Molecular-biology and clinical laboratories measure out drops of a few microlitres hundreds of times a day. They need a hand-held, adjustable single-channel pipette for 1 to 10 µL. The sample may touch only the disposable tip. Left- and right-handed people share the instrument, and hold it for hours without clenching; between jobs it hangs on a stand. The set volume must be readable in the hand and must not drift. The last drop must be expelled by a further push that the thumb can tell apart. A service bench corrects the reading without opening the instrument, and users open the lower part by hand for cleaning.

It takes standard 10 µL polypropylene tips: mouth 3.4 mm, narrowing 0.07 mm per mm for 8 mm, collar 4.5 to 6 mm outside. Tips are picked up by pressing straight down into a rack.

| Target | Limit |
|---|---|
| Yearly volume | 20,000 |
| Error at 10 µL (tests to ISO 8655) | ±0.11 µL |
| Reading | 0.05 µL or finer |
| Thumb travel to deliver 10 µL | 15 mm |
| Thumb force, delivering / last drop | 8 N / 25 N |
| Push that seals a tip | 15 N |
| Thumb force to eject a tip | 20 N |
| Misuse: thumb on any control / push on the tip end / torque on the setting | 45 N / 50 N / 0.3 N·m |
| Grip width | 30 mm |
| Length without tip | 280 mm |
| Mass | 130 g |
| Cleaning | 70% ethanol; whole instrument at 121 °C steam, 20 min |
| Factory cost | €30 |

**Design reasoning**

**Ten microlitres under a thumb**

The sample stays in a plain tip, so a piston inside the tip is out: standard tips have none. I move air instead. A thin piston slides through a fixed seal and the air it displaces draws the liquid.

The piston's diameter comes first. At 0.8 mm, 10 µL takes 10 / 0.503 = 19.9 mm, over the 15 mm limit. At 1.5 mm it takes only 5.7 mm, and a stop that is 0.06 mm out uses up the whole permitted error. I take 1.01 mm: 0.801 mm² × 12.5 mm = 10.0 µL, and 0.11 µL is then 0.14 mm of travel. A diameter error is a scale error, which shifting the reading cannot cure, so the piston is ground stainless 316.

The seal is a turned PTFE bush. Its 0.95 mm bore is 0.06 mm tight on the piston, and its lip is 0.275 mm thick. An O-ring around the lip, squeezed from 1.0 to 0.8 mm, presses it on and closes the leak along the holder's wall.

One stop must move to set the volume. If the lower one moved, the thumb would end each delivery at a different height. I fix the lower stop and move the upper. A PPS collar on the piston carrier lands on the floor of the tip holder's chamber: that is the first stop. Pressing on squeezes a second spring for 3 mm, or 2.4 µL of extra air, until an identical, inverted collar meets the first.

The forces follow from the wire, with 70 GPa shear modulus. The return spring (0.5 mm wire, 4.8 mm mean diameter, 44 coils) has 0.11 N/mm. Preloaded 32 mm, it gives 3.6 N, and 5.0 N at the first stop. The blow-out spring (0.8 mm wire, 7.8 mm mean, 9 coils) has 0.84 N/mm and 11 mm of preload, so the thumb meets a 9 N step there.

**Setting it and showing it**

The plunger button turns the rod, and the rod's flats turn a hollow M8 × 1.25 screw whose lower end is the upper stop. One turn is 1.25 mm, or 1 µL, so the first drum of a counter can read tenths directly. The screw runs 0.4 turn past each end of the range, which leaves room for calibration. Its lead angle is about 3°, so the thread locks itself. A rubber ring in its head, squeezed 13% in a parallel bore, adds drag against knocks. The red cap on the button idles on the rod's end, so a thumb that twists on it does not turn the screw.

An electronic display would need cells and a board that bear 121 °C steam, and would eat into €30. A plain engraved scale leaves the user to count nine turns. I choose three moulded drums linked by eight-tooth pinions. The first carries 50 ticks a turn, 0.02 µL each. Ticks alone would not tell which volume is set, so before assembly a laser marks each drum with 0 to 9, clockwise as seen from the button. The numerals are dark on white, 2.2 mm high, in the smooth 2.6 mm band under the long ticks; the drums' PP-GF30 carries an additive for it. Moulded numerals would be undercuts there. A sleeve keyed to the screw's neck drives the first drum. The rod has 0.1 mm of play in the screw, but that lies ahead of both screw and counter, so it costs no accuracy.

Where does the counter go? Beside the screw, 17 mm drums plus the 15.4 mm housing of the nut make 32 mm before any wall, over the 30 mm grip. The 280 mm length allows them in line, so the drums sit above the screw with the rod running through. The ejector takes the room behind.

For calibration, a second rubber ring is the slip clutch between sleeve and first drum. The bench weighs a delivery, holds the button, and pushes the drum round with a point through a port in the handle's side. Seal and stops stay untouched.

**Getting the tip off**

The cone is 3.1 mm across at its end, before a small chamfer, and widens 0.07 mm per mm, to suit the tip. With 0.04 mm of press, the tip seats 4.86 mm deep. A sleeve around the holder pushes it off. The connecting nut, 22.3 mm over its ribs, stands in the way of a straight tube, so a steel arm runs out past it to a 4 mm rod in the handle, 14.5 mm behind the axis. The sleeve travels 7.64 mm to the tip's rim and pushes it 3.86 mm; the taper lets go in the first 0.57 mm. The thumb pad swivels 82° to either side of the middle, and two sprung balls hold it, so either hand can use it. A pad fixed at one side would favour one hand.

**Shells, steel and steam**

Handle, top cap and tip holder are PVDF, which stands steam and ethanol. It is heavy for a plastic, so the handle is a shell, about 2 mm thick over most of the grip, and the cover and ejector sleeve are polypropylene. A stainless holder would be stronger, but its 3.8 cm³ would weigh 30 g instead of 7 g and take the whole past 130 g. Body, frame, drums, pusher and connecting nut are PP-GF30; the counter sleeve is PEI, the pinions PEEK and the window polycarbonate. The hook lets the pipette hang from the forefinger, or from a stand.

At 20,000 a year, moulding pays for all these shapes. The holder is drawn along its axis, so no parting line crosses the sealing cone. The body is moulded round a nickel-plated brass nut, and its friction bore is machined afterwards, because draft would change the drag along the travel. Screw, rods and pivot pin are turned from stainless 303. The arm is pressed from strip, springs are coiled. E-clips, O-rings, balls, screws, washer and pinion axle are bought in standard sizes.

**Putting it together**

The rod goes through the screw and is clipped, and the screw runs into the body. The drums go into the frame in phase, then their sleeve, pinions and axle. Window and counter enter the handle from behind and above; the body comes from below, and two screws through the handle's floor tie it to the frame. Ejector spring, washer, pusher with its rod, and stop ring follow, then cover, top cap, button and red cap. Seal, retainer, return spring and piston drop into the holder, and the nut clamps it to the body. Last, the arm swings sideways on to the ejector rod. The user reverses these last steps by hand for cleaning.

**Where it stands**

- Error at 10 µL: to be tested by weighing; the piston sweeps 10.0 µL, but the liquid's weight stretches the air, so calibration must make up a small shortfall.
- Reading: met, 0.02 µL a tick, with numerals on all three drums; their contrast after repeated steam is to be tested. The window lies below the hook, where the fingers close: users must try whether they can read it in the hand, or it has to move. Drift of the setting: to be tested.
- Thumb travel: met, 12.5 mm.
- Thumb force: met. With up to 1.6 N of estimated seal drag it is 6.6 N at the first stop and 18.7 N at the second.
- Sealing push: to be tested. A full seat takes about 34 N; at 15 N the tip stops about 0.3 mm short. The shorter grip called for under ejection would bring a full seat down to about 17 N, still over 15 N: if tips seal only when fully seated, the press must shrink too.
- Ejection: missed for a fully seated tip. An estimated 182 N of grip × (0.15 friction − 0.035 slope) = 21 N; with the spring the thumb needs about 26 N, plus drag in the guides, as pad and sleeve load the rod off its axis. Without that drag, tips pushed on with up to about 24 N should stay within 20 N. For the rest, the cone must change before release: a slimmer lower end to halve the length that grips, and a shoulder that stops the tip's rim at full seat. The thumb then needs about 21 / 2 + 5 = 16 N plus the guides' drag, which has to be worked out; whether tips still seal and sit straight is to be tested. The shoulder's height has first to be worked out from measured tips: at 4.86 mm, a mouth just 0.04 mm wider would meet it with no press left, and could leak.
- Misuse loads: to be tested. On the cone's end, 50 N / 3.1 mm² = 16 MPa, but buckling may govern and must be calculated, for the slimmer end too; at the arm's crank I estimate 140 MPa under 45 N, against a yield of about 215.
- Grip width: met, 26.8 mm from side to side, with the thumb pad outside it when swung aside. Front to back it is 41 mm; comfort over hours is to be tested.
- Length: met, 250 mm.
- Mass: met, 110 g; the worst estimate is 115 g.
- Steam and ethanol: materials chosen for both, though steam slowly weakens polycarbonate; repeated cycles to be tested. If the window crazes, it must become polyphenylsulfone.
- Cost: not costed; quotes for parts, moulds and assembly must settle the €30 before release. Moulded drums, a pressed arm and standard bought parts serve it.

The model does not have the change due before release yet: it still shows the old cone, without the slimmer lower end or the shoulder. The laser-marked numerals have no depth, so its drums are drawn bare.

I accept one more trade-off. The ejector's 11.5 mm stroke is long, because the sleeve rests high enough for tips with long collars. One hazard stays open: the slender cone can break if someone levers sideways on a stuck tip, the slimmer one sooner. The side load it bears has to be worked out before release; if it is too low, a steel tube must be moulded in.

design.py (build123d, millimetres) builds the pieces and their assembly, and ends with product, the parts list, where each made piece names the folder of its shop programs. Its other words: bodies: what moves as one, the first standing still; joins: how the copies of a body hold; joints: a tree, each at 0 in the pose drawn; holds_by: the pair that keeps a setting, or hand, or load; loose: taken away before the rest moves; stops: copies that meet at the end of a range; couples: gears, screws, belts and cables; followers: pushed along until they touch; springs: their two ends; order: each copy with the way it comes from, and how far; show: about six seconds of the product at work; stands: false if it is held, hung or bolted down; pushed: stays until it is moved on; yearly: how many are made in a year; spec: the ratings, loads, sizes and flows of such a product; turn: leaves its place by turning. Part 1 of 2:

FILE: design.py
"""Adjustable single-channel air-displacement pipette, 1 to 10 µL.

Pieces are drawn with z along the pipette's axis and +x toward the ejector; heights (_Z) count from the handle's foot.
"""
from functools import cache
from math import acos, cos, hypot, pi, radians, sin, sqrt, tan

from build123d import *


DRAFT = 0.6
LEAN = tan(radians(DRAFT))
PLAY = 0.12  # a side, between mouldings
PRESS = 0.06  # on the diameter
GATE_FLAT = 0.55  # on a flange's rim: room for the gate's vestige

# Metering: one turn of the screw sweeps 1 µL
PISTON_D, PISTON_L, PISTON_GRIP = 1.01, 32, 6
PISTON_NECK = (0.8, 28, 29.5)  # diameter, from, to: keys it in the carrier
PITCH, TURNS, BLOW_OUT = 1.25, 9, 3
OVER = 0.4  # turns past 1 and 10 µL before the screw stops: the room for calibration
STROKE = (TURNS + 1) * PITCH

# Handle: rows of height, half width, reach to the front, reach to the back, and (outside) droop of the hook
WIDEST_X, RIM_Z = 2, 97.3
OUTSIDE = [(0, 12.1, 11.2, 22, 0), (12, 12.6, 11.8, 23.1, 0), (38, 13.3, 12.5, 25.3, 0), (50, 13.4, 13.2, 25.9, 0),
           (60, 13.4, 14.1, 26.2, 0), (67, 13.4, 14.3, 26.3, 0), (76, 13.3, 13.7, 26.4, 0), (83, 13.2, 13.1, 26.4, 0),
           (87.5, 13.2, 13.9, 26.4, 0), (91, 13.2, 17, 26.4, 0), (93.3, 13.2, 24, 26.4, 0.1), (94.8, 13.2, 32, 26.4, 1),
           (96, 13.2, 39, 26.4, 2.6), (97, 13.2, 41.3, 26.4, 1.6), (99.5, 13.2, 42.2, 26.4, 0), (125, 13.2, 42.2, 26.4, 0)]
INSIDE = [(-3, 10.65, 9.8, 20.4), (12, 10.85, 10.2, 21.6), (38, 11.15, 10.8, 23.9), (52, 11.3, 11, 24.7), (65, 11.45, 11.2, 24.95),
          (82, 11.65, 11.45, 25.2), (88, 11.7, 12, 25.25), (92.5, 11.75, 15.2, 25.3), (94.8, 11.8, 22, 25.35), (96, 11.83, 27, 25.4),
          (99, 11.87, 28.2, 25.45), (125, 12.15, 28.6, 25.8)]
BOW = (50, 85, 100, 125)  # the rows take on the curve of the top, and lose it again above the handle
HOOK_X, HOOK_R, DIP_R, HOOK_BLEND = -22, 24, 42, 32
SEAM = [(7.6, -13), (10, 0), (14.2, 23), (17, 50), (17.6, 69), (16.5, 100)]  # x, z of the handle's back edge
SEAM_GAP, COVER_H = 0.2, 69.3
SEAT, BASE_H, FLOOR_T = (10.75, 10, 21), 4, 2.5  # the body's flange lies under a floor that ties the handle's sides
TIES, TIE_SCREW, TIE_Z = [(8.4, 7.65), (8.4, -7.65)], (2.2, 13, 4.2, 1.8), 1.8  # screws through flange and floor
PORT_W, PORT_H = 3.6, 1.3  # calibration port on the far side
LABEL_Z, LABEL_L, LABEL_W, LABEL_H = 24.6, 27, 9, 0.6
WINDOW_Z, WINDOW_L, WINDOW_W, WINDOW_X, WINDOW_T = 50.4, 22, 8.4, -9.65, 2.2
TAB_L, TAB_W, TAB_T, WINDOW_PRESS = 26, 3, 1, 0.1
SIDE_X, SIDE_Z, SIDE_Y = 12, 91, 12.1  # the side screws, under their heads
SIDE_D, SIDE_L, SIDE_HEAD, SIDE_HEAD_H = 2.2, 6.5, 5.5, 1.2
CAP_T, CAP_FRONT, CAP_BACK = 2.5, 41.6, 16.6
PEG_X, PEG_D, PEG_Z, PEG_CRUSH = -31.5, 2.4, 101.6, 0.15
LUG_W, LUG_Y, GUIDE_H, GUIDE_LEAD = 5.2, 5.6, 4, 0.5
BEAD_W, BEAD_H = 1.2, 2.5
BEADS = [(13.2, 7.95, 0), (19.4, 6.8, 62.5)]  # x of the catch, y of the crest, z of the lower end

# Tip holder and connecting nut
HOLDER_Z, FLANGE_AT, FLANGE_T, FLANGE_D = -117.5, 104, 2, 16.8
CONE_D, CONE_TAPER, CONE_L = 3.1, 0.07, 8  # tip cone 10: takes the usual 10 µL tips
STEP_AT, STEP_D = 10.8, 3.95
THROAT_AT, SEAL_AT, FLOOR_AT = 14, 35, 86
GLAND_D, GLAND_H = 3.1, 1.6
MOUTH_D, MOUTH_H = 12.9, 1.5  # leads the upper stop collar into the chamber
STUB_D, STUB_PITCH, STUB_BORE = 18, 1, 14.4
STUB_Z = HOLDER_Z + FLANGE_AT + FLANGE_T
NUT_D, NUT_H, NUT_LIP, NUT_RIBS, RIB_W, RIB_H = 21.2, 14.3, 2.5, 20, 2.4, 0.55
NUT_Z = HOLDER_Z + FLANGE_AT - NUT_LIP

# Disposable 10 µL tip (tip 10), wedged on the cone
TIP_L, TIP_MOUTH, TIP_SOCKET_L, TIP_PRESS = 32, 3.4, 8, 0.04
TIP_COLLAR_D, TIP_COLLAR_H, TIP_BODY_D, TIP_END_D, TIP_ORIFICE = 4.8, 5.5, 3.9, 0.9, 0.4
TIP_SEAT = round((TIP_MOUTH + TIP_PRESS - CONE_D) / CONE_TAPER, 2)  # from its rim to the cone's end
TIP_Z, TIP_WEDGE = HOLDER_Z + TIP_SEAT, round(TIP_PRESS / CONE_TAPER, 2)  # its rim as seated, and the travel over which the taper grips

# Body, counter frame and volume screw
FRAME_Z, FRAME_H, PLATE_T, BAY_H = 37.5, 27, 2.3, 21.4
BARREL_D, SPIGOT_D, SPIGOT_H, FRICTION_BORE = 17.6, 12.8, 3, 9.8  # the body in the handle's floor, in the frame, and round the friction ring
PILLAR_D, PILLAR_H, PILOT_L = 4.4, FRAME_Z - BASE_H - FLOOR_T, 9.3
RIBS_X, FRAME_RIB_W = (-6, 4.5, 13), 1.2
LEG_X, LEG_R, LEG_T = 17, 8.5, 1.6
SCREW_D, SCREW_L, HEAD_D, HEAD_H, SCREW_BORE, DRIVE_L = 8, 25, 9.2, 5, 4.6, 7
RELIEF_D, RELIEF_W, GROOVE_D, GROOVE_W = 6.4, 2, 7.2, 2
NECK_D, NECK_L, NECK_FLATS, NECK_FLATS_L, NECK_BORE = 6.4, 18, 5, 16, 3.7  # the screw's neck drives the counter
SCREW_Z = FRAME_Z - OVER * PITCH - SCREW_L
BUSH_D, BUSH_H, BUSH_LIP_D = 11.5, 7, 9.4  # the volume nut, and the body's shoulders over and under it
BUSH_Z = SCREW_Z + SCREW_L - HEAD_H - (TURNS + OVER) * PITCH - BUSH_H

# Counter
MODULE, RING_TEETH, PINION_TEETH, BACKLASH, RING_TIP_R = 0.7, 20, 8, 0.07, 7.5
DRUM_D, GEAR_H, DRUM_H, LOCK_H, CARRY_H, RING_GAP = 17, 1.2, 3.8, 0.9, 1.1, 0.1
RING_STEP = GEAR_H + DRUM_H + LOCK_H + CARRY_H + RING_GAP
RING_Z, DIGIT = FRAME_Z + PLATE_T + RING_GAP, 36
TICKS, TICK_W, TICK_L, DIGIT_TICK_L = 50, 0.3, 0.7, 1.2  # along the drum's upper edge; the numerals' band stays smooth
NOTCHES, NOTCH_W, NOTCH_L, PORT_Z = 20, 1.1, 1.4, RING_Z + PORT_H / 2  # a point through the port turns the drive ring by these
PINION_ANGLE, AXLE_D, AXLE_L = 26, 1.5, 26
AXLE = Vector(MODULE * (RING_TEETH + PINION_TEETH) / 2, 0).rotate(Axis.Z, PINION_ANGLE)
QUILL_D, QUILL_H, SLEEVE_KEY, KEY_PLAY = 9.7, 25.6, 4, 0.06  # the counter sleeve
SLIP_AT, SLIP_D, SLIP_W = 2.4, 8.1, 1.3  # its groove for the calibration ring, the slip clutch to the drive ring
RING_TURN = PINION_ANGLE + DIGIT / 2  # the counter reads 10.0

# Plunger
ROD_D, ROD_L, ROD_FLATS, FLATS_L, KEY_W, KEY_L, ROD_TAIL = 3.5, 121, 2.6, 44, 2, 9, 2
ROD_Z = SCREW_Z - ROD_TAIL
DRIVE_PLAY = 0.1  # of the rod in the volume screw
DRIVE_BORE = (ROD_D + DRIVE_PLAY, ROD_FLATS + DRIVE_PLAY)
BUTTON_Z, BUTTON_D, BUTTON_H, BUTTON_NOTCHES, CAP_D, DOME_H = 120.8, 25, 9, 18, 24.6, 2.5
SNAP_R, SNAP, CAP_GAP = 10.1, 0.3, 0.2  # the cap turns freely on the rod's end, clear of the button's rim
CAP_Z = BUTTON_Z + BUTTON_H + CAP_GAP
SMALL_CLIP, LARGE_CLIP, CLIP_T, CLIP_GROOVE = (2.3, 6), (3.2, 7), 0.6, 0.7  # DIN 6799: groove and outside

# Piston assembly and seal
CARRIER_L, STEM_D, SHOULDER_D, SHOULDER_T = 70, 3.5, 5.7, 1.5
CARRIER_Z = ROD_Z - CARRIER_L
COLLAR_Z, COLLAR_D, COLLAR_T, COLLAR_H, COLLAR_FLAT = HOLDER_Z + FLOOR_AT + STROKE, 10.9, 2, 11, 0.4
COLLAR_TOP = COLLAR_Z + 2 * COLLAR_H + BLOW_OUT  # a second collar, upside down, is the second stop
SEAL_D, SEAL_T, SEAL_NECK, SEAL_L, SEAL_BORE = 5.2, 0.8, 1.5, 2.3, 0.95
SEAL_MOUTH = 2.3  # countersunk, so that only the thin lip touches the greased piston; the O-ring closes it on it
RETAINER_Z, RETAINER_T, RETAINER_H, RETAINER_FLAT_X = HOLDER_Z + SEAL_AT + SEAL_T, 1.5, 4.5, 2.25

# Ejector
EJECT, EJECT_X, EJECT_D, EJECT_Z, EJECT_L, KNURL_L = 11.5, 14.5, 4, -6.5, 92.5, 6  # travel and rod
WAIST_D, WAIST_L, CLASP, WASHER_T = 2.8, 4, 0.3, 0.8  # the coupling snaps sideways on the rod's waist
STOP_RING_Z = FRAME_Z - CLIP_T
PUSHER_Z, PUSHER_H, SHANK_D, BOSS_D, RIM_D, RIM_H = 62, 25.8, 7.8, 6.6, 13.6, 7
SWIVEL_X, SWIVEL_STEP, SWIVEL_Z = 20.5, 82, PUSHER_Z + PUSHER_H + 0.1
PIVOT_D, PIVOT_L, PIVOT_GRIP, PIVOT_SCREW = 3.5, 7.6, 4.2, (2, 4, 4.6, 1.3)
PIVOT_NECK, TAP_PITCH, TAP_L = (2.9, 2.4), 0.4, 4.8  # the neck, by diameter and height, keys the pin in the button
BALL_D, BALL_R, BALL_LIFT, DIMPLE_ANGLE, POCKET_H = 2, 3.6, 0.5, 50, 5.9
BALLS = [Vector(BALL_R, 0).rotate(Axis.Z, side * SWIVEL_STEP / 2) for side in (1, -1)]
BALL_Z = SWIVEL_Z + BALL_LIFT - BALL_D / 2
PAD_AT, PAD_TILT = (14, 0, 9.6), 32
PAD = [(-13, 2.8, 1.8), (-10, 2.7, 1.8), (-7.5, 2.9, 1.8), (-5, 3.9, 1.8), (-2.5, 5.4, 1.8), (0, 6.1, 1.9), (2.5, 5.7, 1.8),
       (4.5, 4.5, 1.6), (5.8, 2.9, 1.2), (6.5, 1, 0.5)]  # along it, half width, half thickness
COUPLING_Z, COUPLING_H, COUPLING_GRIP = -4, 3.9, 3.2
ARM_Z, ARM_T, ARM_R, ARM_W, ARM_DEPTH, TANG_W, TANG_DEPTH = -66, 0.8, 4.55, 8.4, 2.5, 6.8, 1.7
CRANK, CRANK_AT, CRANK_ANGLE, CRANK_R = 15, 22, 30, 22
ARM_TAPER = (14, 40)  # from the tang to the full width
ARM_L, ARM_TRIM = COUPLING_Z + COUPLING_GRIP - ARM_Z, 0.1  # its trimmed edges may stand so far out
SLEEVE_Z, SLEEVE_L, SLEEVE_D, SLEEVE_BORE = -105, 52.2, 12.6, 4.15
PIP_AT = SLEEVE_L - 7.5
BARB_AT, BARB_W, BARB_L, BARB_H, TONGUE_L = 5, 1.8, 2.8, 0.6, 6  # from the arm's end

# Springs: wire, outside, active coils, fitted length, preload in mm
RETURN_Z, BLOW_Z, DETENT_Z = RETAINER_Z + RETAINER_T, COLLAR_Z + COLLAR_T, PUSHER_Z + PUSHER_H - POCKET_H
RETURN_SPRING = (0.5, 5.3, 44, COLLAR_Z - SHOULDER_T - RETURN_Z, 32)
BLOW_SPRING = (0.8, 8.6, 9, COLLAR_TOP - COLLAR_T - BLOW_Z, 11)
EJECT_SPRING = (0.5, 5.8, 24, STOP_RING_Z - WASHER_T - BASE_H, 23)
DETENT_SPRING = (0.3, 2, 7, BALL_Z - BALL_D / 2 - DETENT_Z, 1.5)

LOW = (Align.CENTER, Align.CENTER, Align.MIN)
HIGH = (Align.CENTER, Align.CENTER, Align.MAX)
DIP_X = HOOK_X + (HOOK_R + DIP_R) * sin(radians(HOOK_BLEND))
BLEND_X = HOOK_X + HOOK_R * sin(radians(HOOK_BLEND))


def crest(x):
    """Height of the handle's top edge over its height on the axis: a dip, then the arch of the hook."""
    dip = sqrt(DIP_R**2 - DIP_X**2)
    if x > BLEND_X:
        return dip - sqrt(DIP_R**2 - (x - DIP_X) ** 2)
    return dip - (HOOK_R + DIP_R) * cos(radians(HOOK_BLEND)) + sqrt(HOOK_R**2 - (x - HOOK_X) ** 2)


def above_crest(z):
    """All that lies over the top edge, if that crosses the axis at z."""
    a, b, c, d, e = [(x, z + crest(x)) for x in (HOOK_X - HOOK_R + 1, HOOK_X, BLEND_X, DIP_X, 35)]
    with BuildPart() as space:
        with BuildSketch(Plane.XZ):
            with BuildLine():
                ThreePointArc(a, b, c)
                ThreePointArc(c, d, e)
                Polyline(e, (70, e[1]), (70, z + 60), (-70, z + 60), (-70, a[1]), a)
            make_face()
        extrude(amount=50, both=True)
    return space.part


def behind_seam(gap=0):
    points = [(x + gap, z) for x, z in SEAM]
    with BuildPart() as space:
        with BuildSketch(Plane.XZ):
            with BuildLine():
                Spline(*points)
                Polyline(points[-1], (60, points[-1][1]), (60, points[0][1]), points[0])
            make_face()
        extrude(amount=50, both=True)
    return space.part


def oval(z, half, front, back, droop=0, bow=0):
    """A section of the handle: two half ellipses, which bow lifts toward the curve of the top."""
    halves = []
    for way, reach in ((-1, front + WIDEST_X), (1, back - WIDEST_X)):
        turns = [k * pi / 16 for k in range(17)]
        plan = [(WIDEST_X + way * reach * sin(t), -way * half * cos(t), z - droop * (way < 0) * sin(t) ** 6) for t in turns]
        slope = bow * (crest(WIDEST_X + 0.5) - crest(WIDEST_X - 0.5))
        ends = [Vector(1, 0, slope) * (side * way * reach * pi / 16) for side in (1, -1)]
        halves.append(Edge.make_spline([Vector(x, y, h + bow * crest(x)) for x, y, h in plan], ends, parameters=list(range(17)), scale=False))
    return Wire(halves)


def flowing(rows, count=60):
    """A smooth body: sections at even steps on curves that pass through the rows and never overshoot them."""
    steps = [hypot(b[0] - a[0], (b[2] - a[2]) / 2) for a, b in zip(rows, rows[1:])]
    rates = [[(q - p) / h for p, q in zip(a, b)] for a, b, h in zip(rows, rows[1:], steps)]
    slopes = [rates[0], *([2 * p * q / (p + q) if p * q > 0 else 0 for p, q in zip(a, b)] for a, b in zip(rates, rates[1:])), rates[-1]]
    sections = []
    for i in range(count):
        s, k = i * sum(steps) / (count - 1), 0
        while k < len(steps) - 1 and s > steps[k]:
            s, k = s - steps[k], k + 1
        t, h = s / steps[k], steps[k]
        row = [a + (b - a) * ease(t) + h * t * (1 - t) * (p * (1 - t) - q * t) for a, b, p, q in zip(rows[k], rows[k + 1], slopes[k], slopes[k + 1])]
        sections.append(oval(*row, bow=ease((row[0] - BOW[0]) / (BOW[1] - BOW[0])) * ease((BOW[3] - row[0]) / (BOW[3] - BOW[2]))))
    return Solid.make_loft(sections)


def ease(t):
    t = min(max(t, 0), 1)
    return t * t * (3 - 2 * t)


@cache
def outside():
    return flowing(OUTSIDE)


@cache
def inside(less=0):
    return flowing([(z, *(size - less for size in sizes)) for z, *sizes in INSIDE])


def filling(origin, *levels):
    """A slab that fills the handle: each level is a height and the play there."""
    sections = []
    for z, play in levels:
        a, b = next((a, b) for a, b in zip(INSIDE, INSIDE[1:]) if z <= b[0])
        sections.append(oval(z - origin, *(p + (q - p) * (z - a[0]) / (b[0] - a[0]) - play for p, q in zip(a[1:], b[1:]))))
    return Solid.make_loft(sections, ruled=True)


def bead_places(bead, origin=0):
    x, y, z = bead
    return Locations(*[(x - BEAD_W / 2, side * (y + 1), z + BEAD_H / 2 - origin) for side in (1, -1)])


@cache
def handle_blank():
    """The handle before it is hollowed: grip, hook, label panel and screw bosses."""
    panel = flowing([(z, half, front + LABEL_H, back) for z, half, front, back, _ in OUTSIDE[:4]], 12)
    with BuildPart() as blank:
        with BuildSketch(Plane.YZ.offset(-8)):
            with Locations((0, LABEL_Z)):
                RectangleRounded(LABEL_W, LABEL_L, 2)
        extrude(amount=-8)
        add(panel, mode=Mode.INTERSECT)
        add(outside())
        with BuildSketch(Plane((SIDE_X, 0, SIDE_Z), x_dir=(0, 1, 0), z_dir=(1, 0, 0))):
            top = SIDE_Y + SIDE_HEAD_H
            with BuildLine():
                Polyline((top - 2.6, 4.9), (0, 4.9), (0, 0), (top, 0), (top, 3.5))
                RadiusArc((top, 3.5), (top - 2.6, 4.9), 4)
            make_face()
            mirror(about=Plane.YZ)
        revolve(axis=Axis((SIDE_X, 0, SIDE_Z), (0, 1, 0)))
        add([above_crest(RIM_Z), behind_seam()], mode=Mode.SUBTRACT)
    return blank.part


@cache
def handle_room(less=0):
    with BuildPart() as room:
        add(inside(less))
        split(bisect_by=Plane.XY.offset(BASE_H + FLOOR_T))
    return room.part


@cache
def handle_seat():
    """The room under the handle's floor, and the floor's holes for the body and its screws."""
    with BuildPart() as seat:
        add(Solid.make_loft([oval(z, *(size + (BASE_H - z) * LEAN for size in SEAT)) for z in (-15, BASE_H)], ruled=True))
        Cylinder(BARREL_D / 2 + 0.05, BASE_H + FLOOR_T, align=LOW)
        with Locations(*TIES):
            Cylinder(TIE_SCREW[0] / 2 + PLAY, BASE_H + FLOOR_T, align=LOW)
    return seat.part


@cache
def port():
    """The calibration port, through the handle and a rail of the counter frame."""
    with BuildPart() as slot:
        with Locations((0, DRUM_D / 2, PORT_Z)):
            Box(PORT_W, 20, PORT_H, align=(Align.CENTER, Align.MIN, Align.CENTER))
    return slot.part


@cache
def handle_openings():
    """The window in its scoop, the seats of the side screws, and the hole for the cap's peg."""
    with BuildPart() as window:
        with BuildSketch(Plane.YZ.offset(WINDOW_X + 1)):
            with Locations((0, WINDOW_Z)):
                SlotOverall(WINDOW_L, WINDOW_W, rotation=90)
        extrude(amount=-WINDOW_T - 1)
        extrude(faces().sort_by(Axis.X)[0], amount=4, taper=-20)
    with BuildPart() as seats:
        with Locations(*[Plane((SIDE_X, side * SIDE_Y, SIDE_Z), z_dir=(0, side, 0)) for side in (1, -1)]):
            Cylinder(SIDE_HEAD / 2 + PLAY, 3, align=LOW)
            Cylinder(SIDE_D / 2 + PLAY, 6)
    with BuildPart() as peg:
        with Locations((PEG_X, 0, PEG_Z - 0.2)):
            Cylinder(PEG_D / 2, 6, align=LOW)
    return window.part, seats.part, peg.part


def make_handle():
    with BuildPart() as part:
        add(handle_blank())
        add([handle_room(), handle_seat(), port(), *handle_openings()], mode=Mode.SUBTRACT)
    return part.part


@cache
def cover_blank():
    with BuildPart() as blank:
        add(outside())
        add(behind_seam(SEAM_GAP), mode=Mode.INTERSECT)
        split(bisect_by=Plane((SWIVEL_X, 0, COVER_H), z_dir=(0.15, 0, 1)), keep=Keep.BOTTOM)
    return blank.part


@cache
def bead_relief():
    """The room behind the cover's lower beads, open to its foot."""
    x, y, z = BEADS[0]
    with BuildPart() as relief:
        with BuildSketch(Plane.XY.offset(z + BEAD_H)):
            Polygon((x, -y - 0.75), (x + 1.7, -y), (x + 1.7, y), (x, y + 0.75), align=None)
        extrude(amount=-20)
    return relief.part


@cache
def cover_room():
    with BuildPart() as room:
        add([inside(), bead_relief()])
        for bead in BEADS:
            with bead_places(bead):
                Box(BEAD_W, 2, BEAD_H, mode=Mode.SUBTRACT)  # snap beads
    return room.part


def make_cover():
    with BuildPart() as part:
        add(cover_blank())
        add(cover_room(), mode=Mode.SUBTRACT)
    return part.part


def make_top_cap():
    half, _, back = OUTSIDE[-1][1:4]
    lug_z, finger_z = SIDE_Z - LUG_W / 2 - RIM_Z, RING_Z + QUILL_H + 0.5 - RIM_Z
    with BuildPart() as lugs:  # the side screws' lugs and the wall between them
        with BuildSketch(Plane.XY.offset(lug_z)):
            with Locations((SIDE_X - 0.3, 0)):
                Rectangle(LUG_W + 0.6, 30)
            with Locations((SIDE_X + 2, 0)):
                Rectangle(8, 2 * LUG_Y, mode=Mode.SUBTRACT)
        extrude(amount=-lug_z - 0.5, taper=-DRAFT)
        add(filling(RIM_Z, (SIDE_Z - 4, 0.05), (RIM_Z, 0.05)), mode=Mode.INTERSECT)
    with BuildPart() as part:
        extrude(Face(oval(-15, half, CAP_FRONT, back)), amount=30, dir=(0, 0, 1))
        split(bisect_by=Plane.YZ.offset(CAP_BACK), keep=Keep.BOTTOM)
        add(above_crest(CAP_T), mode=Mode.SUBTRACT)
        fillet([e for e in edges(Select.LAST) if abs(e.center().Y) > 0.01 and e.center().Z > -10 or e.center().X > CAP_BACK - 0.1 and e.center().Z > 0], 1.4)
        add(above_crest(0), mode=Mode.INTERSECT)
        add(lugs.part)
        with Locations((0, 0, -GUIDE_H)):
            Cone(3.1, 3.2, GUIDE_H + crest(-3.2), align=LOW)  # guide for the plunger rod
        with Locations((-4, 0, finger_z)):
            Cone(1, 1.35, crest(-4) + 1 - finger_z, align=LOW)  # a finger keeps the counter sleeve down
        with BuildSketch(Plane((PEG_X, 0, PEG_Z - RIM_Z))):
            Circle((PEG_D + PRESS) / 2)
            RegularPolygon(PEG_D / 2 + PEG_CRUSH, 6)  # the peg's six ribs crush in the handle's hole
        extrude(amount=RIM_Z + crest(PEG_X) + 1 - PEG_Z)
        Cone(ROD_D / 2 + 0.1, ROD_D / 2 + 0.2, 9, mode=Mode.SUBTRACT)
        chamfer(edges(Select.LAST).filter_by(GeomType.CIRCLE).sort_by(Axis.Z)[0], GUIDE_LEAD)  # leads the rod into its guide
        with Locations((SWIVEL_X, 0, 0)):
            Cylinder(5.2, 10, mode=Mode.SUBTRACT)  # clears the ejector button
        with Locations(Plane((SIDE_X, 0, SIDE_Z - RIM_Z), z_dir=(0, 1, 0))):
            Cylinder(0.4 * SIDE_D, 30, mode=Mode.SUBTRACT)
    return part.part


def make_window():
    with BuildPart() as part:
        with BuildSketch():
            SlotOverall(WINDOW_L + WINDOW_PRESS, WINDOW_W + WINDOW_PRESS)
        extrude(amount=WINDOW_T, taper=DRAFT)
        chamfer(edges().group_by(Axis.Z)[-1], 0.2)
        Box(TAB_L, TAB_W, TAB_T, align=LOW)
        with Locations((RING_Z + GEAR_H + DRUM_H - WINDOW_Z, 0, 0)):
            Box(2 * DIGIT_TICK_L, TICK_W, TICK_W, mode=Mode.SUBTRACT)  # index line, on the inner face over the ticks
    return part.part


def make_body():
    seat, top, lip, bore = BUSH_Z + BUSH_H, FRAME_Z - 0.3, BUSH_LIP_D / 2, FRICTION_BORE / 2
    with BuildPart() as part:
        add(filling(0, (0.2, PLAY), (BASE_H, PLAY)))
        split(bisect_by=Plane.YZ.offset(part.part.bounding_box().max.X - GATE_FLAT), keep=Keep.BOTTOM)  # keeps the gate off the cover
        with bead_places(BEADS[0]):
            Box(BEAD_W + 0.2, 2.2, BEAD_H + 0.5, mode=Mode.SUBTRACT)
        with BuildSketch():  # the screws' heads lie in pockets that are open to the sides
            for x, y in TIES:
                SlotCenterPoint((x, 1.5 * y), (x, y), TIE_SCREW[2] + 2 * PLAY)
        extrude(amount=TIE_Z, mode=Mode.SUBTRACT)
        with Locations(*TIES):
            Cylinder(TIE_SCREW[0] / 2 + PLAY, BASE_H, align=LOW, mode=Mode.SUBTRACT)
        with BuildSketch(Plane.XZ):
            Polygon((0, STUB_Z), (STUB_D / 2 - 0.6, STUB_Z), (STUB_D / 2, STUB_Z + 0.6), (STUB_D / 2, 1), (BARREL_D / 2, BASE_H),
                    (BARREL_D / 2, BASE_H + FLOOR_T), (8.6, BUSH_Z - 1), (7.7, BUSH_Z + 2), (7.6, seat + 1), (6.7, seat + 3),
                    (SPIGOT_D / 2, FRAME_Z - SPIGOT_H), (SPIGOT_D / 2, top - 0.4), (SPIGOT_D / 2 - 0.2, top), (0, top), align=None)
        revolve(axis=Axis.Z)
        with BuildSketch(Plane.XZ):  # piston room, the moulded-in volume nut between two shoulders, parallel bore for the friction ring
            Polygon((0, STUB_Z), (STUB_BORE / 2, STUB_Z), (6.9, BUSH_Z - 3.5), (lip, BUSH_Z - 1.2), (lip, BUSH_Z), (BUSH_D / 2, BUSH_Z),
                    (BUSH_D / 2, seat), (lip, seat), (lip, seat + 0.8), (bore, seat + 1), (bore, top - 0.8), (bore + 0.35, top), (0, top), align=None)
        revolve(axis=Axis.Z, mode=Mode.SUBTRACT)
        with Locations((EJECT_X, 0, 0)):
            Cone(EJECT_D / 2 + 0.1, EJECT_D / 2 + 0.15, BASE_H, align=LOW, mode=Mode.SUBTRACT)
    return part.part


@cache
def counter_bay():
    """The room for the digit rings, open to front and back between two rails, and the flutes that core out the pillars."""
    floor, roof, flare = PLATE_T, PLATE_T + BAY_H, 40 * LEAN
    with BuildPart() as bay:
        with BuildSketch(Plane.XZ):
            Polygon((-40, floor - flare), (0, floor), (40, floor - flare), (40, roof + flare), (0, roof), (-40, roof + flare), align=None)
        extrude(amount=15, both=True)
        with BuildSketch():
            Polygon((-3.5, DRUM_D / 2 + 0.35), (0, DRUM_D / 2 + 0.3), (7.5, DRUM_D / 2 + 0.38), (7.5, 15), (-3.5, 15), align=None)
            mirror(about=Plane.XZ)
        extrude(amount=FRAME_H, dir=(0, 0, 1), mode=Mode.SUBTRACT)
        with Locations(*[(x - 0.5, y, -1) for x, y in TIES]):
            Box(40, 1.6, PILLAR_H - PILOT_L - 2.5, align=(Align.MIN, Align.CENTER, Align.MAX))
    return bay.part


def make_counter_frame():
    leg_h, post_h = SIDE_Z - LUG_W / 2 - 0.6 - FRAME_Z - FRAME_H, PUSHER_Z + PUSHER_H - RIM_H - EJECT - FRAME_Z - FRAME_H
    levels = (FRAME_Z, FRAME_Z + PLATE_T + BAY_H, FRAME_Z + FRAME_H)
    with BuildPart() as ribs:  # they seat without play in the handle's taper
        add(filling(FRAME_Z, *zip(levels, (-PRESS / 2, -PRESS / 2, PLAY / 2))))
        with Locations(*[(x, 0) for x in RIBS_X]):
            Box(FRAME_RIB_W, 30, 3 * FRAME_H, mode=Mode.INTERSECT)
    with BuildPart() as part:
        with Locations((LEG_X, 0, FRAME_H)):  # a half tube closes the handle behind the pusher
            Cone(LEG_R, LEG_R - leg_h * LEAN, leg_h, align=LOW)
            Cone(LEG_R - LEG_T, LEG_R - LEG_T + leg_h * LEAN, leg_h, align=LOW, mode=Mode.SUBTRACT)
        split(bisect_by=Plane((LEG_X, 0, FRAME_H), z_dir=(1, 0, LEAN)), keep=Keep.BOTTOM)
        add([filling(FRAME_Z, *zip(levels, (2 * PLAY, PLAY, 2 * PLAY))), ribs.part])
        split(bisect_by=Plane.YZ.offset(WINDOW_X + 0.05), keep=Keep.TOP)
        split(bisect_by=Plane((WINDOW_X, 0, 1), z_dir=(1, 0, 0.6)), keep=Keep.TOP)  # leads past the window
        Cylinder(SPIGOT_D / 2 + 1.3, SPIGOT_H, align=HIGH)  # socket for the body
        Cylinder((SPIGOT_D - PRESS) / 2, SPIGOT_H, align=HIGH, mode=Mode.SUBTRACT)
        Cylinder(NECK_D / 2 + PLAY, PLATE_T, align=LOW, mode=Mode.SUBTRACT)
        with Locations(*[(x, y, -PILLAR_H) for x, y in TIES]):  # two pillars stand on the handle's floor and take the body's screws
            Cone(PILLAR_D / 2, PILLAR_D / 2 + PILLAR_H * LEAN, PILLAR_H, align=LOW)
            Cone(0.44 * TIE_SCREW[0], 0.4 * TIE_SCREW[0], PILOT_L, align=LOW, mode=Mode.SUBTRACT)
        with Locations((SWIVEL_X, 0, FRAME_H)), GridLocations(0, SHANK_D + 2.3, 1, 2):  # two posts end the pusher's stroke
            Cone(1.05, 1, post_h, align=LOW)
        add(counter_bay(), mode=Mode.SUBTRACT)
        with Locations((0, 0, -FRAME_Z)):
            add(port(), mode=Mode.SUBTRACT)
        with Locations((EJECT_X, 0, 0)):
            Cylinder(EJECT_D / 2 + 0.1, PLATE_T, align=LOW, mode=Mode.SUBTRACT)
        with Locations(AXLE):
            Cylinder(0.99 * AXLE_D / 2, FRAME_H, align=LOW, mode=Mode.SUBTRACT)
        with BuildSketch(Plane.XY.offset(PLATE_T + BAY_H)):
            Circle(QUILL_D / 2 + 0.1)
            with Locations((SWIVEL_X + 2, 0)):
                SlotCenterToCenter(2 * (SWIVEL_X + 2 - EJECT_X), BOSS_D)
                SlotCenterToCenter(4, SHANK_D)
        extrude(amount=FRAME_H - PLATE_T - BAY_H, taper=-DRAFT, mode=Mode.SUBTRACT)
        with bead_places(BEADS[1], FRAME_Z):
            Box(BEAD_W + 0.2, 2.2, BEAD_H + 0.5, mode=Mode.SUBTRACT)
    return part.part


def tooth(teeth, tip_r):
    """One involute tooth along +x, down to the axis."""
    base = MODULE * teeth / 2 * cos(radians(20))

    def flank(r, side):
        roll = acos(min(base / r, 1))
        half = (pi / 2 - BACKLASH / MODULE) / teeth + tan(radians(20)) - radians(20) - tan(roll) + roll
        return r * cos(half), side * r * sin(half)

    with BuildSketch() as outline:
        with BuildLine():
            for side in (1, -1):
                Line((0, 0), flank(base, side))
                ThreePointArc(*[flank(r, side) for r in (base, (base + tip_r) / 2, tip_r)])
            ThreePointArc(flank(tip_r, 1), (tip_r, 0), flank(tip_r, -1))
        make_face()
    return outline.sketch


def counter_ring(bore, geared):
    """From below: gear, drum with a tick for each digit, locking disc with one notch, two carry teeth."""
    root, one = MODULE * (RING_TEETH / 2 - 1.25), tooth(RING_TEETH, RING_TIP_R)
    half = 180 / RING_TEETH
    with BuildPart() as part:
        with BuildSketch():
            Circle(root)
            if geared:
                with PolarLocations(0, RING_TEETH, half):
                    add(one)
        extrude(amount=GEAR_H)
        with Locations((0, 0, GEAR_H)):
            Cone(DRUM_D / 2, DRUM_D / 2 - DRUM_H * LEAN, DRUM_H, align=LOW)
        with Locations((0, 0, GEAR_H + DRUM_H)), PolarLocations(DRUM_D / 2, 360 // DIGIT, 180 - RING_TURN):
            Box(0.5, TICK_W, DIGIT_TICK_L, align=HIGH, mode=Mode.SUBTRACT)
        with BuildSketch(Plane.XY.offset(GEAR_H + DRUM_H)):
            Circle(RING_TIP_R + 0.02)
            Polygon((0, 0), (10, -10 * tan(radians(half))), (10, 10 * tan(radians(half))), align=None, mode=Mode.SUBTRACT)
        extrude(amount=LOCK_H)
        with BuildSketch(Plane.XY.offset(GEAR_H + DRUM_H)):
            Circle(root)
            with PolarLocations(0, 2, -half, 4 * half):
                add(one)
        extrude(amount=LOCK_H + CARRY_H)
        with BuildSketch():
            Circle(bore / 2)
        extrude(amount=RING_STEP, taper=-DRAFT if geared else 0, mode=Mode.SUBTRACT)
    return part.part


def make_drive_ring():
    ring, bore = counter_ring(QUILL_D + PLAY, False), (QUILL_D + PLAY) / 2
    with BuildPart() as part:
        add(ring)
        with Locations((0, 0, GEAR_H + DRUM_H)), PolarLocations(DRUM_D / 2, TICKS, 180 - RING_TURN):
            Box(0.5, TICK_W, TICK_L, align=HIGH, mode=Mode.SUBTRACT)
        with BuildSketch():  # notched calibration disc
            Circle(DRUM_D / 2 - 0.2)
            Circle(bore, mode=Mode.SUBTRACT)
            with PolarLocations(DRUM_D / 2, NOTCHES, 90 - RING_TURN):
                Rectangle(2 * NOTCH_L, NOTCH_W, mode=Mode.SUBTRACT)
        extrude(amount=GEAR_H)
        with Locations((0, 0, RING_STEP - RING_GAP)):
            Cone(bore, bore + 0.3, 0.7, align=HIGH, mode=Mode.SUBTRACT)  # leads the calibration ring in
    return part.part


def make_digit_ring():
    return counter_ring(QUILL_D + 0.2, True)


def make_pinion():
    one, height = tooth(PINION_TEETH, MODULE * (PINION_TEETH / 2 + 1)), LOCK_H + CARRY_H + GEAR_H - 2 * RING_GAP
    with BuildPart() as part:
        with BuildSketch():  # four long teeth ride on the locking disc
            Circle(MODULE * (PINION_TEETH / 2 - 1.25))
            with PolarLocations(0, PINION_TEETH // 2, 360 / PINION_TEETH):
                add(one)
        extrude(amount=height)
        with BuildSketch(Plane.XY.offset(height)):
            with PolarLocations(0, PINION_TEETH // 2):
                add(one)
        extrude(amount=LOCK_H + 0.25 - height)
        Cylinder(AXLE_D / 2 + 0.06, height, align=LOW, mode=Mode.SUBTRACT)
    return part.part


def make_counter_sleeve():
    with BuildPart() as part:
        Cylinder(QUILL_D / 2, QUILL_H, align=LOW)
        chamfer(edges().sort_by(Axis.Z)[0], 0.3)
        revolve(clip_groove(SLIP_D, SLIP_AT - SLIP_W / 2, SLIP_W), Axis.Z, mode=Mode.SUBTRACT)
        with Locations((0, 0, SLEEVE_KEY)):
            Cone(NECK_D / 2 + 0.2, NECK_D / 2 + 0.45, QUILL_H - SLEEVE_KEY, align=LOW, mode=Mode.SUBTRACT)
        with BuildSketch():  # slides on the flats of the screw's neck
            Circle((NECK_D + PLAY) / 2)
            Rectangle(QUILL_D, NECK_FLATS + KEY_PLAY, mode=Mode.INTERSECT)
        extrude(amount=SLEEVE_KEY, mode=Mode.SUBTRACT)
        Cone(NECK_D / 2 + 0.2, NECK_FLATS / 2 - 0.1, 0.5, align=LOW, mode=Mode.SUBTRACT)
    return part.part


def make_volume_screw():
    head, drive, top = SCREW_L - HEAD_H, SCREW_L - DRIVE_L, SCREW_L + NECK_L
    with BuildPart() as part:
        Cylinder(SCREW_D / 2, head - RELIEF_W, align=LOW)
        chamfer(edges().sort_by(Axis.Z)[0], 0.8)
        Cylinder(RELIEF_D / 2, head, align=LOW)
        with Locations((0, 0, head)):
            Cylinder(HEAD_D / 2, HEAD_H, align=LOW)
            Cylinder(NECK_D / 2, top - head, align=LOW)
        chamfer(edges().sort_by(Axis.Z)[-1], 0.4)
        with Locations((0, 0, top)), GridLocations(0, NECK_FLATS + 1, 1, 2):
            Box(NECK_D, 1, NECK_FLATS_L, align=HIGH, mode=Mode.SUBTRACT)
        revolve(clip_groove(GROOVE_D, SCREW_L - (HEAD_H + GROOVE_W) / 2, GROOVE_W), Axis.Z, mode=Mode.SUBTRACT)  # for the friction ring
        with BuildSketch(Plane.XZ):  # bores round the rod, from both ends
            Polygon((0, 0), (SCREW_BORE / 2, 0), (SCREW_BORE / 2, drive), (0, drive + 0.3 * SCREW_BORE), align=None)
            Polygon((0, SCREW_L - 0.3 * NECK_BORE), (NECK_BORE / 2, SCREW_L), (NECK_BORE / 2, top), (0, top), align=None)
        revolve(axis=Axis.Z, mode=Mode.SUBTRACT)
        Box(*DRIVE_BORE, top, align=LOW, mode=Mode.SUBTRACT)
    return part.part


def make_volume_nut():
    with BuildPart() as part:
        Cylinder(BUSH_D / 2, BUSH_H, align=LOW)  # knurled
        Cylinder(SCREW_D / 2, BUSH_H, align=LOW, mode=Mode.SUBTRACT)
    return part.part


def clip_groove(diameter, z, width=CLIP_GROOVE):
    with BuildSketch(Plane.XZ) as groove:
        with Locations((diameter / 2, z)):
            Rectangle(2, width, align=Align.MIN)
    return groove.sketch


def make_plunger_rod():
    with BuildPart() as part:
        Cylinder(ROD_D / 2, ROD_L, align=LOW)
        chamfer(edges().filter_by(GeomType.CIRCLE), 0.3)
        revolve(clip_groove(SMALL_CLIP[0], ROD_TAIL - CLIP_T), Axis.Z, mode=Mode.SUBTRACT)
        for z, length, across in ((0, FLATS_L, ROD_FLATS), (ROD_L - KEY_L, KEY_L, KEY_W)):  # flats drive the screw; a knurled tang keys the button
            with Locations((0, across / 2 + 0.5, z), (0, -across / 2 - 0.5, z)):
                Box(ROD_D, 1, length, align=LOW, mode=Mode.SUBTRACT)
    return part.part


def make_plunger_button():
    r, socket, groove = BUTTON_D / 2, ROD_Z + ROD_L - BUTTON_Z, SNAP_R + SNAP + PLAY
    with BuildPart() as part:
        with BuildSketch(Plane.XZ):
            with BuildLine():
                Polyline((3.3, 2.8), (3.2, socket - 0.4), (0, socket - 0.4), (0, 0), (4.3, 0), (4.7, 0.5))
                RadiusArc((4.7, 0.5), (r - 0.4, 5.3), 16)
                Polyline((r - 0.4, 5.3), (r - 0.04, 5.7), (r, BUTTON_H), (SNAP_R + 0.3, BUTTON_H), (SNAP_R, BUTTON_H - 0.4), (SNAP_R, BUTTON_H - 0.7),
                         (groove, BUTTON_H - 1.3), (groove, BUTTON_H - 2.5))  # the cap's groove has a ramp of 35 degrees
                RadiusArc((groove, BUTTON_H - 2.5), (4.6, 2.8), -17.5)
                Line((4.6, 2.8), (3.3, 2.8))
            make_face()
        revolve(axis=Axis.Z)
        with Locations((0, 0, 4)):
            with PolarLocations(r + 0.3, BUTTON_NOTCHES):
                Cone(0.8, 0.7, BUTTON_H - 4, align=LOW, mode=Mode.SUBTRACT)
        with PolarLocations(0, 2, 0, 180):
            Box(12, 1.2, socket - KEY_L, align=LOW, mode=Mode.SUBTRACT)
        Cylinder(ROD_D / 2 + 0.1, socket - KEY_L, align=LOW, mode=Mode.SUBTRACT)
        with BuildSketch():  # socket for the rod's tang
            Circle((ROD_D - PRESS) / 2)
            Rectangle(ROD_D, KEY_W - PRESS, mode=Mode.INTERSECT)
        extrude(amount=socket, mode=Mode.SUBTRACT)
    return part.part


def make_button_cap():
    r, skirt, pivot = CAP_D / 2, SNAP_R - PLAY, ROD_Z + ROD_L - CAP_Z
    with BuildPart() as part:
        with BuildSketch(Plane.XZ):
            with BuildLine():
                Polyline((1.6, DOME_H - 1.2), (KEY_W / 2, pivot), (0, pivot), (0, DOME_H))  # pivot on the rod's end
                TangentArc((0, DOME_H), (r - 0.7, 1.2), tangent=(1, 0))
                RadiusArc((r - 0.7, 1.2), (r, 0.4), 0.8)
                Polyline((r, 0.4), (r, 0), (skirt, 0), (skirt, -1.55), (SNAP_R + SNAP, -1.55), (SNAP_R + SNAP, -1.8), (skirt - 0.1, -2.5),
                         (skirt - 0.95, -2.5), (skirt - 1, 0.25))  # skirt with its snap bead
                RadiusArc((skirt - 1, 0.25), (1.6, DOME_H - 1.2), -40)
            make_face()
        revolve(axis=Axis.Z)
    return part.part


def make_piston():
    with BuildPart() as part:
        Cylinder(PISTON_D / 2, PISTON_L, align=LOW)
        chamfer(edges().sort_by(Axis.Z)[0], 0.3, 0.1)
        with BuildSketch(Plane.XZ):
            with Locations((PISTON_NECK[0] / 2, PISTON_NECK[1])):
                Rectangle(1, PISTON_NECK[2] - PISTON_NECK[1], align=Align.MIN)
        revolve(axis=Axis.Z, mode=Mode.SUBTRACT)
    return part.part


def make_piston_carrier():
    piston = make_piston()
    with BuildPart() as part:
        Cylinder(STEM_D / 2, CARRIER_L, align=LOW)
        chamfer(edges().filter_by(GeomType.CIRCLE), 0.3)
        with Locations((0, 0, COLLAR_Z - CARRIER_Z)):  # the stop collar lies on this shoulder, and the return spring under it
            Cylinder(SHOULDER_D / 2, SHOULDER_T, align=HIGH)
        revolve(clip_groove(SMALL_CLIP[0], COLLAR_TOP + CLIP_T - CLIP_GROOVE - CARRIER_Z), Axis.Z, mode=Mode.SUBTRACT)
        with Locations((0, 0, PISTON_GRIP - PISTON_L)):
            add(piston, mode=Mode.SUBTRACT)
    return part.part


def make_stop_collar():
    with BuildPart() as part:
        Cylinder(COLLAR_D / 2, COLLAR_T, align=LOW)
        split(bisect_by=Plane.YZ.offset(COLLAR_D / 2 - COLLAR_FLAT), keep=Keep.BOTTOM)  # a flat keeps the gate's scar off the bore
        Cone(3.35, 3.2, COLLAR_H, align=LOW)
        Cone(STEM_D / 2 + 0.08, STEM_D / 2 + 0.2, COLLAR_H, align=LOW, mode=Mode.SUBTRACT)
    return part.part


def make_seal():
    with BuildPart() as part:
        Cylinder(SEAL_D / 2, SEAL_T, align=HIGH)
        Cylinder(SEAL_NECK / 2, SEAL_L, align=HIGH)
        Cylinder(SEAL_BORE / 2, SEAL_L, align=HIGH, mode=Mode.SUBTRACT)
        Cone(0, SEAL_MOUTH / 2, SEAL_MOUTH / 2, align=HIGH, mode=Mode.SUBTRACT)
    return part.part


def make_seal_retainer():
    with BuildPart() as part:
        Cylinder(SEAL_D / 2 + 0.05, RETAINER_T, align=LOW)
        split(bisect_by=Plane.YZ.offset(RETAINER_FLAT_X), keep=Keep.BOTTOM)  # keeps the gate off the tip holder's bore
        Cone(2.1, 2.05, RETAINER_H, align=LOW)
        Cone(0.7, 0.8, RETAINER_H, align=LOW, mode=Mode.SUBTRACT)
        with Locations((0, 0, RETAINER_H)):
            Cone(0.7, 1.8, 1.5, align=HIGH, mode=Mode.SUBTRACT)  # funnel for the piston
    return part.part


def make_tip_holder():
    seat, top, cone = FLANGE_AT + FLANGE_T, FLANGE_AT + FLANGE_T + 2, (CONE_D + CONE_TAPER * CONE_L) / 2
    with BuildPart() as part:
        with BuildSketch(Plane.XZ):
            Polygon((0, 0), (CONE_D / 2 - 0.35, 0), (CONE_D / 2 + 0.02, 0.6), (cone, CONE_L), (cone + 0.03, STEP_AT), (STEP_D / 2, STEP_AT), (2.2, 29),
                    (3.9, 34), (4.6, 81.7), (7.3, 85), (7.65, FLANGE_AT), (FLANGE_D / 2, FLANGE_AT), (FLANGE_D / 2, seat),
                    (STUB_BORE / 2 - 0.1, seat), (STUB_BORE / 2 - 0.15, top), (0, top), align=None)
        revolve(axis=Axis.Z)
        split(bisect_by=Plane.YZ.offset(FLANGE_D / 2 - GATE_FLAT), keep=Keep.BOTTOM)  # keeps the gate off the connecting nut
        with BuildSketch(Plane.XZ):  # air passage, gland, spring bore and chamber
            Polygon((0, 0), (0.68, 0), (0.55, THROAT_AT), (0.8, THROAT_AT), (0.98, SEAL_AT - GLAND_H), (GLAND_D / 2, SEAL_AT - GLAND_H),
                    (GLAND_D / 2, SEAL_AT - 0.4), (GLAND_D / 2 + 0.25, SEAL_AT), (2.8, SEAL_AT), (3.3, FLOOR_AT - 1), (3.7, FLOOR_AT),
                    (5.6, FLOOR_AT), (5.9, top - MOUTH_H), (MOUTH_D / 2, top), (0, top), align=None)
        revolve(axis=Axis.Z, mode=Mode.SUBTRACT)
    return part.part


def make_connecting_nut():
    r, ribs_z = NUT_D / 2, 4
    with BuildPart() as part:
        with BuildSketch(Plane.XY.offset(NUT_H)):
            with PolarLocations(r - 0.2, NUT_RIBS):
                RectangleRounded(2 * RIB_H + 0.4, RIB_W, 0.4)
        extrude(amount=ribs_z - NUT_H, taper=DRAFT)
        with BuildSketch(Plane.XZ):
            Polygon((7.8, 0), (9, 0), (r - 0.13, ribs_z - 0.6), (r, NUT_H), (STUB_D / 2, NUT_H), (STUB_D / 2, NUT_LIP + 2),
                    (FLANGE_D / 2 + 0.1, NUT_LIP + 1.5), (FLANGE_D / 2 + 0.1, NUT_LIP), (7.75, NUT_LIP), align=None)
        revolve(axis=Axis.Z)
    return part.part


def make_ejector_rod():
    with BuildPart() as part:
        Cylinder(EJECT_D / 2, EJECT_L, align=LOW)  # knurled in the pusher
        chamfer(edges().filter_by(GeomType.CIRCLE), 0.4)
        revolve(clip_groove(LARGE_CLIP[0], STOP_RING_Z - EJECT_Z - 0.05), Axis.Z, mode=Mode.SUBTRACT)
        revolve(clip_groove(WAIST_D, COUPLING_Z + COUPLING_H - WAIST_L - EJECT_Z, WAIST_L), Axis.Z, mode=Mode.SUBTRACT)
    return part.part


def make_pusher():
    rim, socket, pivot = PUSHER_H - RIM_H, EJECT_Z + EJECT_L - PUSHER_Z, SWIVEL_Z - PIVOT_L + 0.1 - PUSHER_Z
    with BuildPart() as part:
        with Locations((0, 0, rim)):
            Cone(RIM_D / 2 - 0.1, RIM_D / 2, RIM_H, align=LOW)
        fillet(edges().sort_by(Axis.Z)[0], 1.2)
        for x, d in ((0, SHANK_D), (EJECT_X - SWIVEL_X, BOSS_D)):
            with Locations((x, 0, 0)):
                Cone(d / 2 - PUSHER_H * LEAN, d / 2, PUSHER_H, align=LOW)
        with BuildSketch(Plane.XY.offset(PUSHER_H)):
            Rectangle(SWIVEL_X - EJECT_X, BOSS_D - 0.6, align=(Align.MAX, Align.CENTER))
        extrude(amount=-PUSHER_H, taper=DRAFT)
        with BuildSketch(Plane.XY.offset(PUSHER_H + 1.5 - RIM_H)):  # cored under the button
            for start in (85, -135):
                SlotArc(Edge.make_circle(3.8, start_angle=start, end_angle=start + 50), 1.6)
        extrude(amount=RIM_H - 1.5, taper=-1, mode=Mode.SUBTRACT)
        Cone(2.7, 2.45, pivot, align=LOW, mode=Mode.SUBTRACT)  # bores for swivel, balls and rod
        with Locations((0, 0, pivot)):
            Cone(PIVOT_D / 2 + 0.08, PIVOT_D / 2 + 0.15, PUSHER_H - pivot, align=LOW, mode=Mode.SUBTRACT)
        with Locations((0, 0, PUSHER_H)), Locations(*BALLS):
            Cone(BALL_D / 2 + 0.08, BALL_D / 2 + 0.14, POCKET_H, align=HIGH, mode=Mode.SUBTRACT)
        with Locations((EJECT_X - SWIVEL_X, 0, 0)):
            Cone(EJECT_D / 2 + 0.22, EJECT_D / 2 + 0.02, socket - KNURL_L, align=LOW, mode=Mode.SUBTRACT)
            Cylinder(EJECT_D / 2 - 0.02, socket, align=LOW, mode=Mode.SUBTRACT)
    return part.part


def make_pivot_pin():
    """Knurled where the ejector button is moulded on, and tapped for the pivot screw."""
    tap, drill = PIVOT_SCREW[0] / 2, (PIVOT_SCREW[0] - TAP_PITCH) / 2
    with BuildPart() as part:
        Cylinder(PIVOT_D / 2, PIVOT_L + PIVOT_GRIP, align=LOW)
        chamfer(edges().sort_by(Axis.Z)[0], 0.2)
        revolve(clip_groove(PIVOT_NECK[0], PIVOT_L + PIVOT_NECK[1]), Axis.Z, mode=Mode.SUBTRACT)
        with BuildSketch(Plane.XZ):
            Polygon((0, 0), (tap, 0), (tap, TAP_L), (drill, TAP_L), (drill, TAP_L + 1.2), (0, TAP_L + 1.7), align=None)
        revolve(axis=Axis.Z, mode=Mode.SUBTRACT)
    return part.part

def make_ejector_button():
    pin, slope = make_pivot_pin(), radians(DIMPLE_ANGLE)
    dimple, depth = (BALL_Z + BALL_D / 2 / cos(slope) - SWIVEL_Z) / tan(slope), BALL_LIFT + 0.2
    pad = Plane(PAD_AT, x_dir=(0, 1, 0), z_dir=(cos(radians(PAD_TILT)), 0, sin(radians(PAD_TILT))))
    with BuildPart() as part:
        for along, width, thickness in PAD:
            with BuildSketch(pad.offset(along)):
                Ellipse(width, thickness)
        loft()
        with BuildSketch(Plane.XZ):
            with BuildLine():
                Polyline((0, 5.6), (0, 0), (4.85, 0), (4.4, 4.6))
                TangentArc((0, 5.6), (4.4, 4.6), tangent=(1, 0))
            make_face()
        revolve(axis=Axis.Z)
        with PolarLocations(BALL_R, 4, -1.5 * SWIVEL_STEP, 4 * SWIVEL_STEP):
            Cone(dimple, dimple - depth / tan(slope), depth, align=LOW, mode=Mode.SUBTRACT)  # three positions for the pair of balls
        with Locations((0, 0, -PIVOT_L)):
            add(pin, mode=Mode.SUBTRACT)
    return part.part


def arm_path(past=0):
    """The back of the arm: up the holder, out past the nut, up again."""
    x, rise = ARM_R + ARM_T, CRANK / tan(radians(CRANK_ANGLE))
    with BuildLine(Plane.XZ) as path:
        FilletPolyline((x, -past), (x, CRANK_AT), (x + CRANK, CRANK_AT + rise), (x + CRANK, ARM_L + past), radius=CRANK_R)
    return path.wire()


def make_ejector_arm(edge=0):
    r, key_z, top = ARM_R + ARM_T, ARM_L - COUPLING_GRIP / 2, ARM_L + edge
    path = arm_path(edge)
    with BuildPart() as part:
        with BuildSketch(Plane.XY.offset(-edge)):
            Circle(r)
            Circle(ARM_R, mode=Mode.SUBTRACT)
            with Locations((r, 0)):
                Rectangle(2 * (ARM_DEPTH + edge), 2 * r, mode=Mode.INTERSECT)
        sweep(path=path)
        with BuildSketch(Plane.YZ):  # the channel narrows to a tang; holes for the sleeve's barb and the coupling
            Polygon((0, 0), (TANG_W / 2, 0), (TANG_W / 2, ARM_TAPER[0]), (ARM_W / 2 + edge, ARM_TAPER[1]), (ARM_W / 2 + edge, top), (0, top), align=None)
            mirror(about=Plane.YZ)
            with Locations((0, BARB_AT + BARB_L / 2)):
                RectangleRounded(BARB_W + 0.3, BARB_L + 0.2, 0.4, mode=Mode.SUBTRACT)
            with Locations((0, key_z)):
                SlotOverall(2.6, 1.2, mode=Mode.SUBTRACT)
        extrude(amount=30, dir=(1, 0, 0), mode=Mode.INTERSECT)
        split(bisect_by=Plane.YZ.offset(r - TANG_DEPTH))  # the tang's edges bear on two lips in the sleeve
    return part.part


def coupling_blank():
    throat = (WAIST_D - CLASP - COUPLING_H * LEAN) / 2
    with BuildPart() as blank:
        with BuildSketch(Plane.XY.offset(COUPLING_H)):
            with Locations((2.3, 0)):
                RectangleRounded(10.4, 11, 4)
        extrude(amount=-COUPLING_H, taper=-DRAFT)
        with BuildSketch():  # seat of the rod, its flared throat, and a slit that lets the inner jaw give
            Circle(WAIST_D / 2 + 0.04)
            Polygon((-throat, 0), (throat, 0), (throat, 1.3), (3.2, 6), (-3.2, 6), (-throat, 1.3), align=None)
            SlotCenterPoint((-0.6, -1.3), (-0.6, -2.6), 1.2)
        extrude(amount=COUPLING_H, taper=-DRAFT, mode=Mode.SUBTRACT)
    return blank.part


def make_coupling():
    blank, arm = coupling_blank(), make_ejector_arm(ARM_TRIM)
    with BuildPart() as part:
        add(blank)
        with Locations((-EJECT_X, 0, ARM_Z - COUPLING_Z)):
            add(arm, mode=Mode.SUBTRACT)
    return part.part


@cache
def sleeve_room():
    """The sleeve's bore and the undercut slot that traps the arm's tang."""
    tang, back = ARM_Z - SLEEVE_Z, ARM_R + ARM_T
    with BuildPart() as room:
        with BuildSketch(Plane.XY.offset(tang)):
            Circle(back + 0.02)
            with Locations((back, 0)):
                Rectangle(2 * TANG_DEPTH + PLAY, TANG_W + PLAY, mode=Mode.INTERSECT)
        extrude(amount=SLEEVE_L - tang, taper=-DRAFT)
        with BuildSketch(Plane.XZ):
            Polygon((0, 0), (SLEEVE_BORE / 2, 0), (2.43, 15), (4.2, 20.3), (ARM_R, SLEEVE_L), (0, SLEEVE_L), align=None)
        revolve(axis=Axis.Z)
        with BuildSketch(Plane.XZ):  # the barb, and the window under it
            barb = tang + BARB_AT
            Polygon((back - BARB_H, tang), (back + 1, tang), (back + 1, barb + BARB_L), (back, barb + BARB_L), (back - BARB_H, barb + 0.6), align=None)
        extrude(amount=BARB_W / 2, both=True, mode=Mode.SUBTRACT)
    return room.part


def make_ejector_sleeve():
    r, room = SLEEVE_D / 2, sleeve_room()
    with BuildPart() as part:
        with BuildSketch(Plane.XZ):
            with BuildLine():
                Polyline((r, 21), (r, SLEEVE_L), (0, SLEEVE_L), (0, 0), (3.1, 0), (3.55, 13.3), (4.45, 13.3))
                TangentArc((r, 21), (4.45, 13.3), tangent=(0, -1))
            make_face()
        revolve(axis=Axis.Z)
        with Locations((0, 0.65 - r, PIP_AT)):
            Sphere(0.85)  # pip on the side
        add(room, mode=Mode.SUBTRACT)
        with Locations((r, 0, ARM_Z - SLEEVE_Z)):
            Box(4, BARB_W, BARB_AT, align=LOW, mode=Mode.SUBTRACT)  # a window and two slits free the barb's tongue
            with GridLocations(0, BARB_W + 1, 1, 2):
                Box(4, 1, BARB_AT + TONGUE_L, align=LOW, mode=Mode.SUBTRACT)
        with Locations((-r, 0, SLEEVE_L)):  # flat and slit on the front
            Box(1.6, SLEEVE_D, 8.8, align=HIGH, mode=Mode.SUBTRACT)
        with BuildSketch(Plane.YZ.offset(-r)):
            with Locations((0, 31.5)):
                SlotOverall(19, 3.2, rotation=90)
        extrude(amount=3, taper=DRAFT, mode=Mode.SUBTRACT)
    return part.part
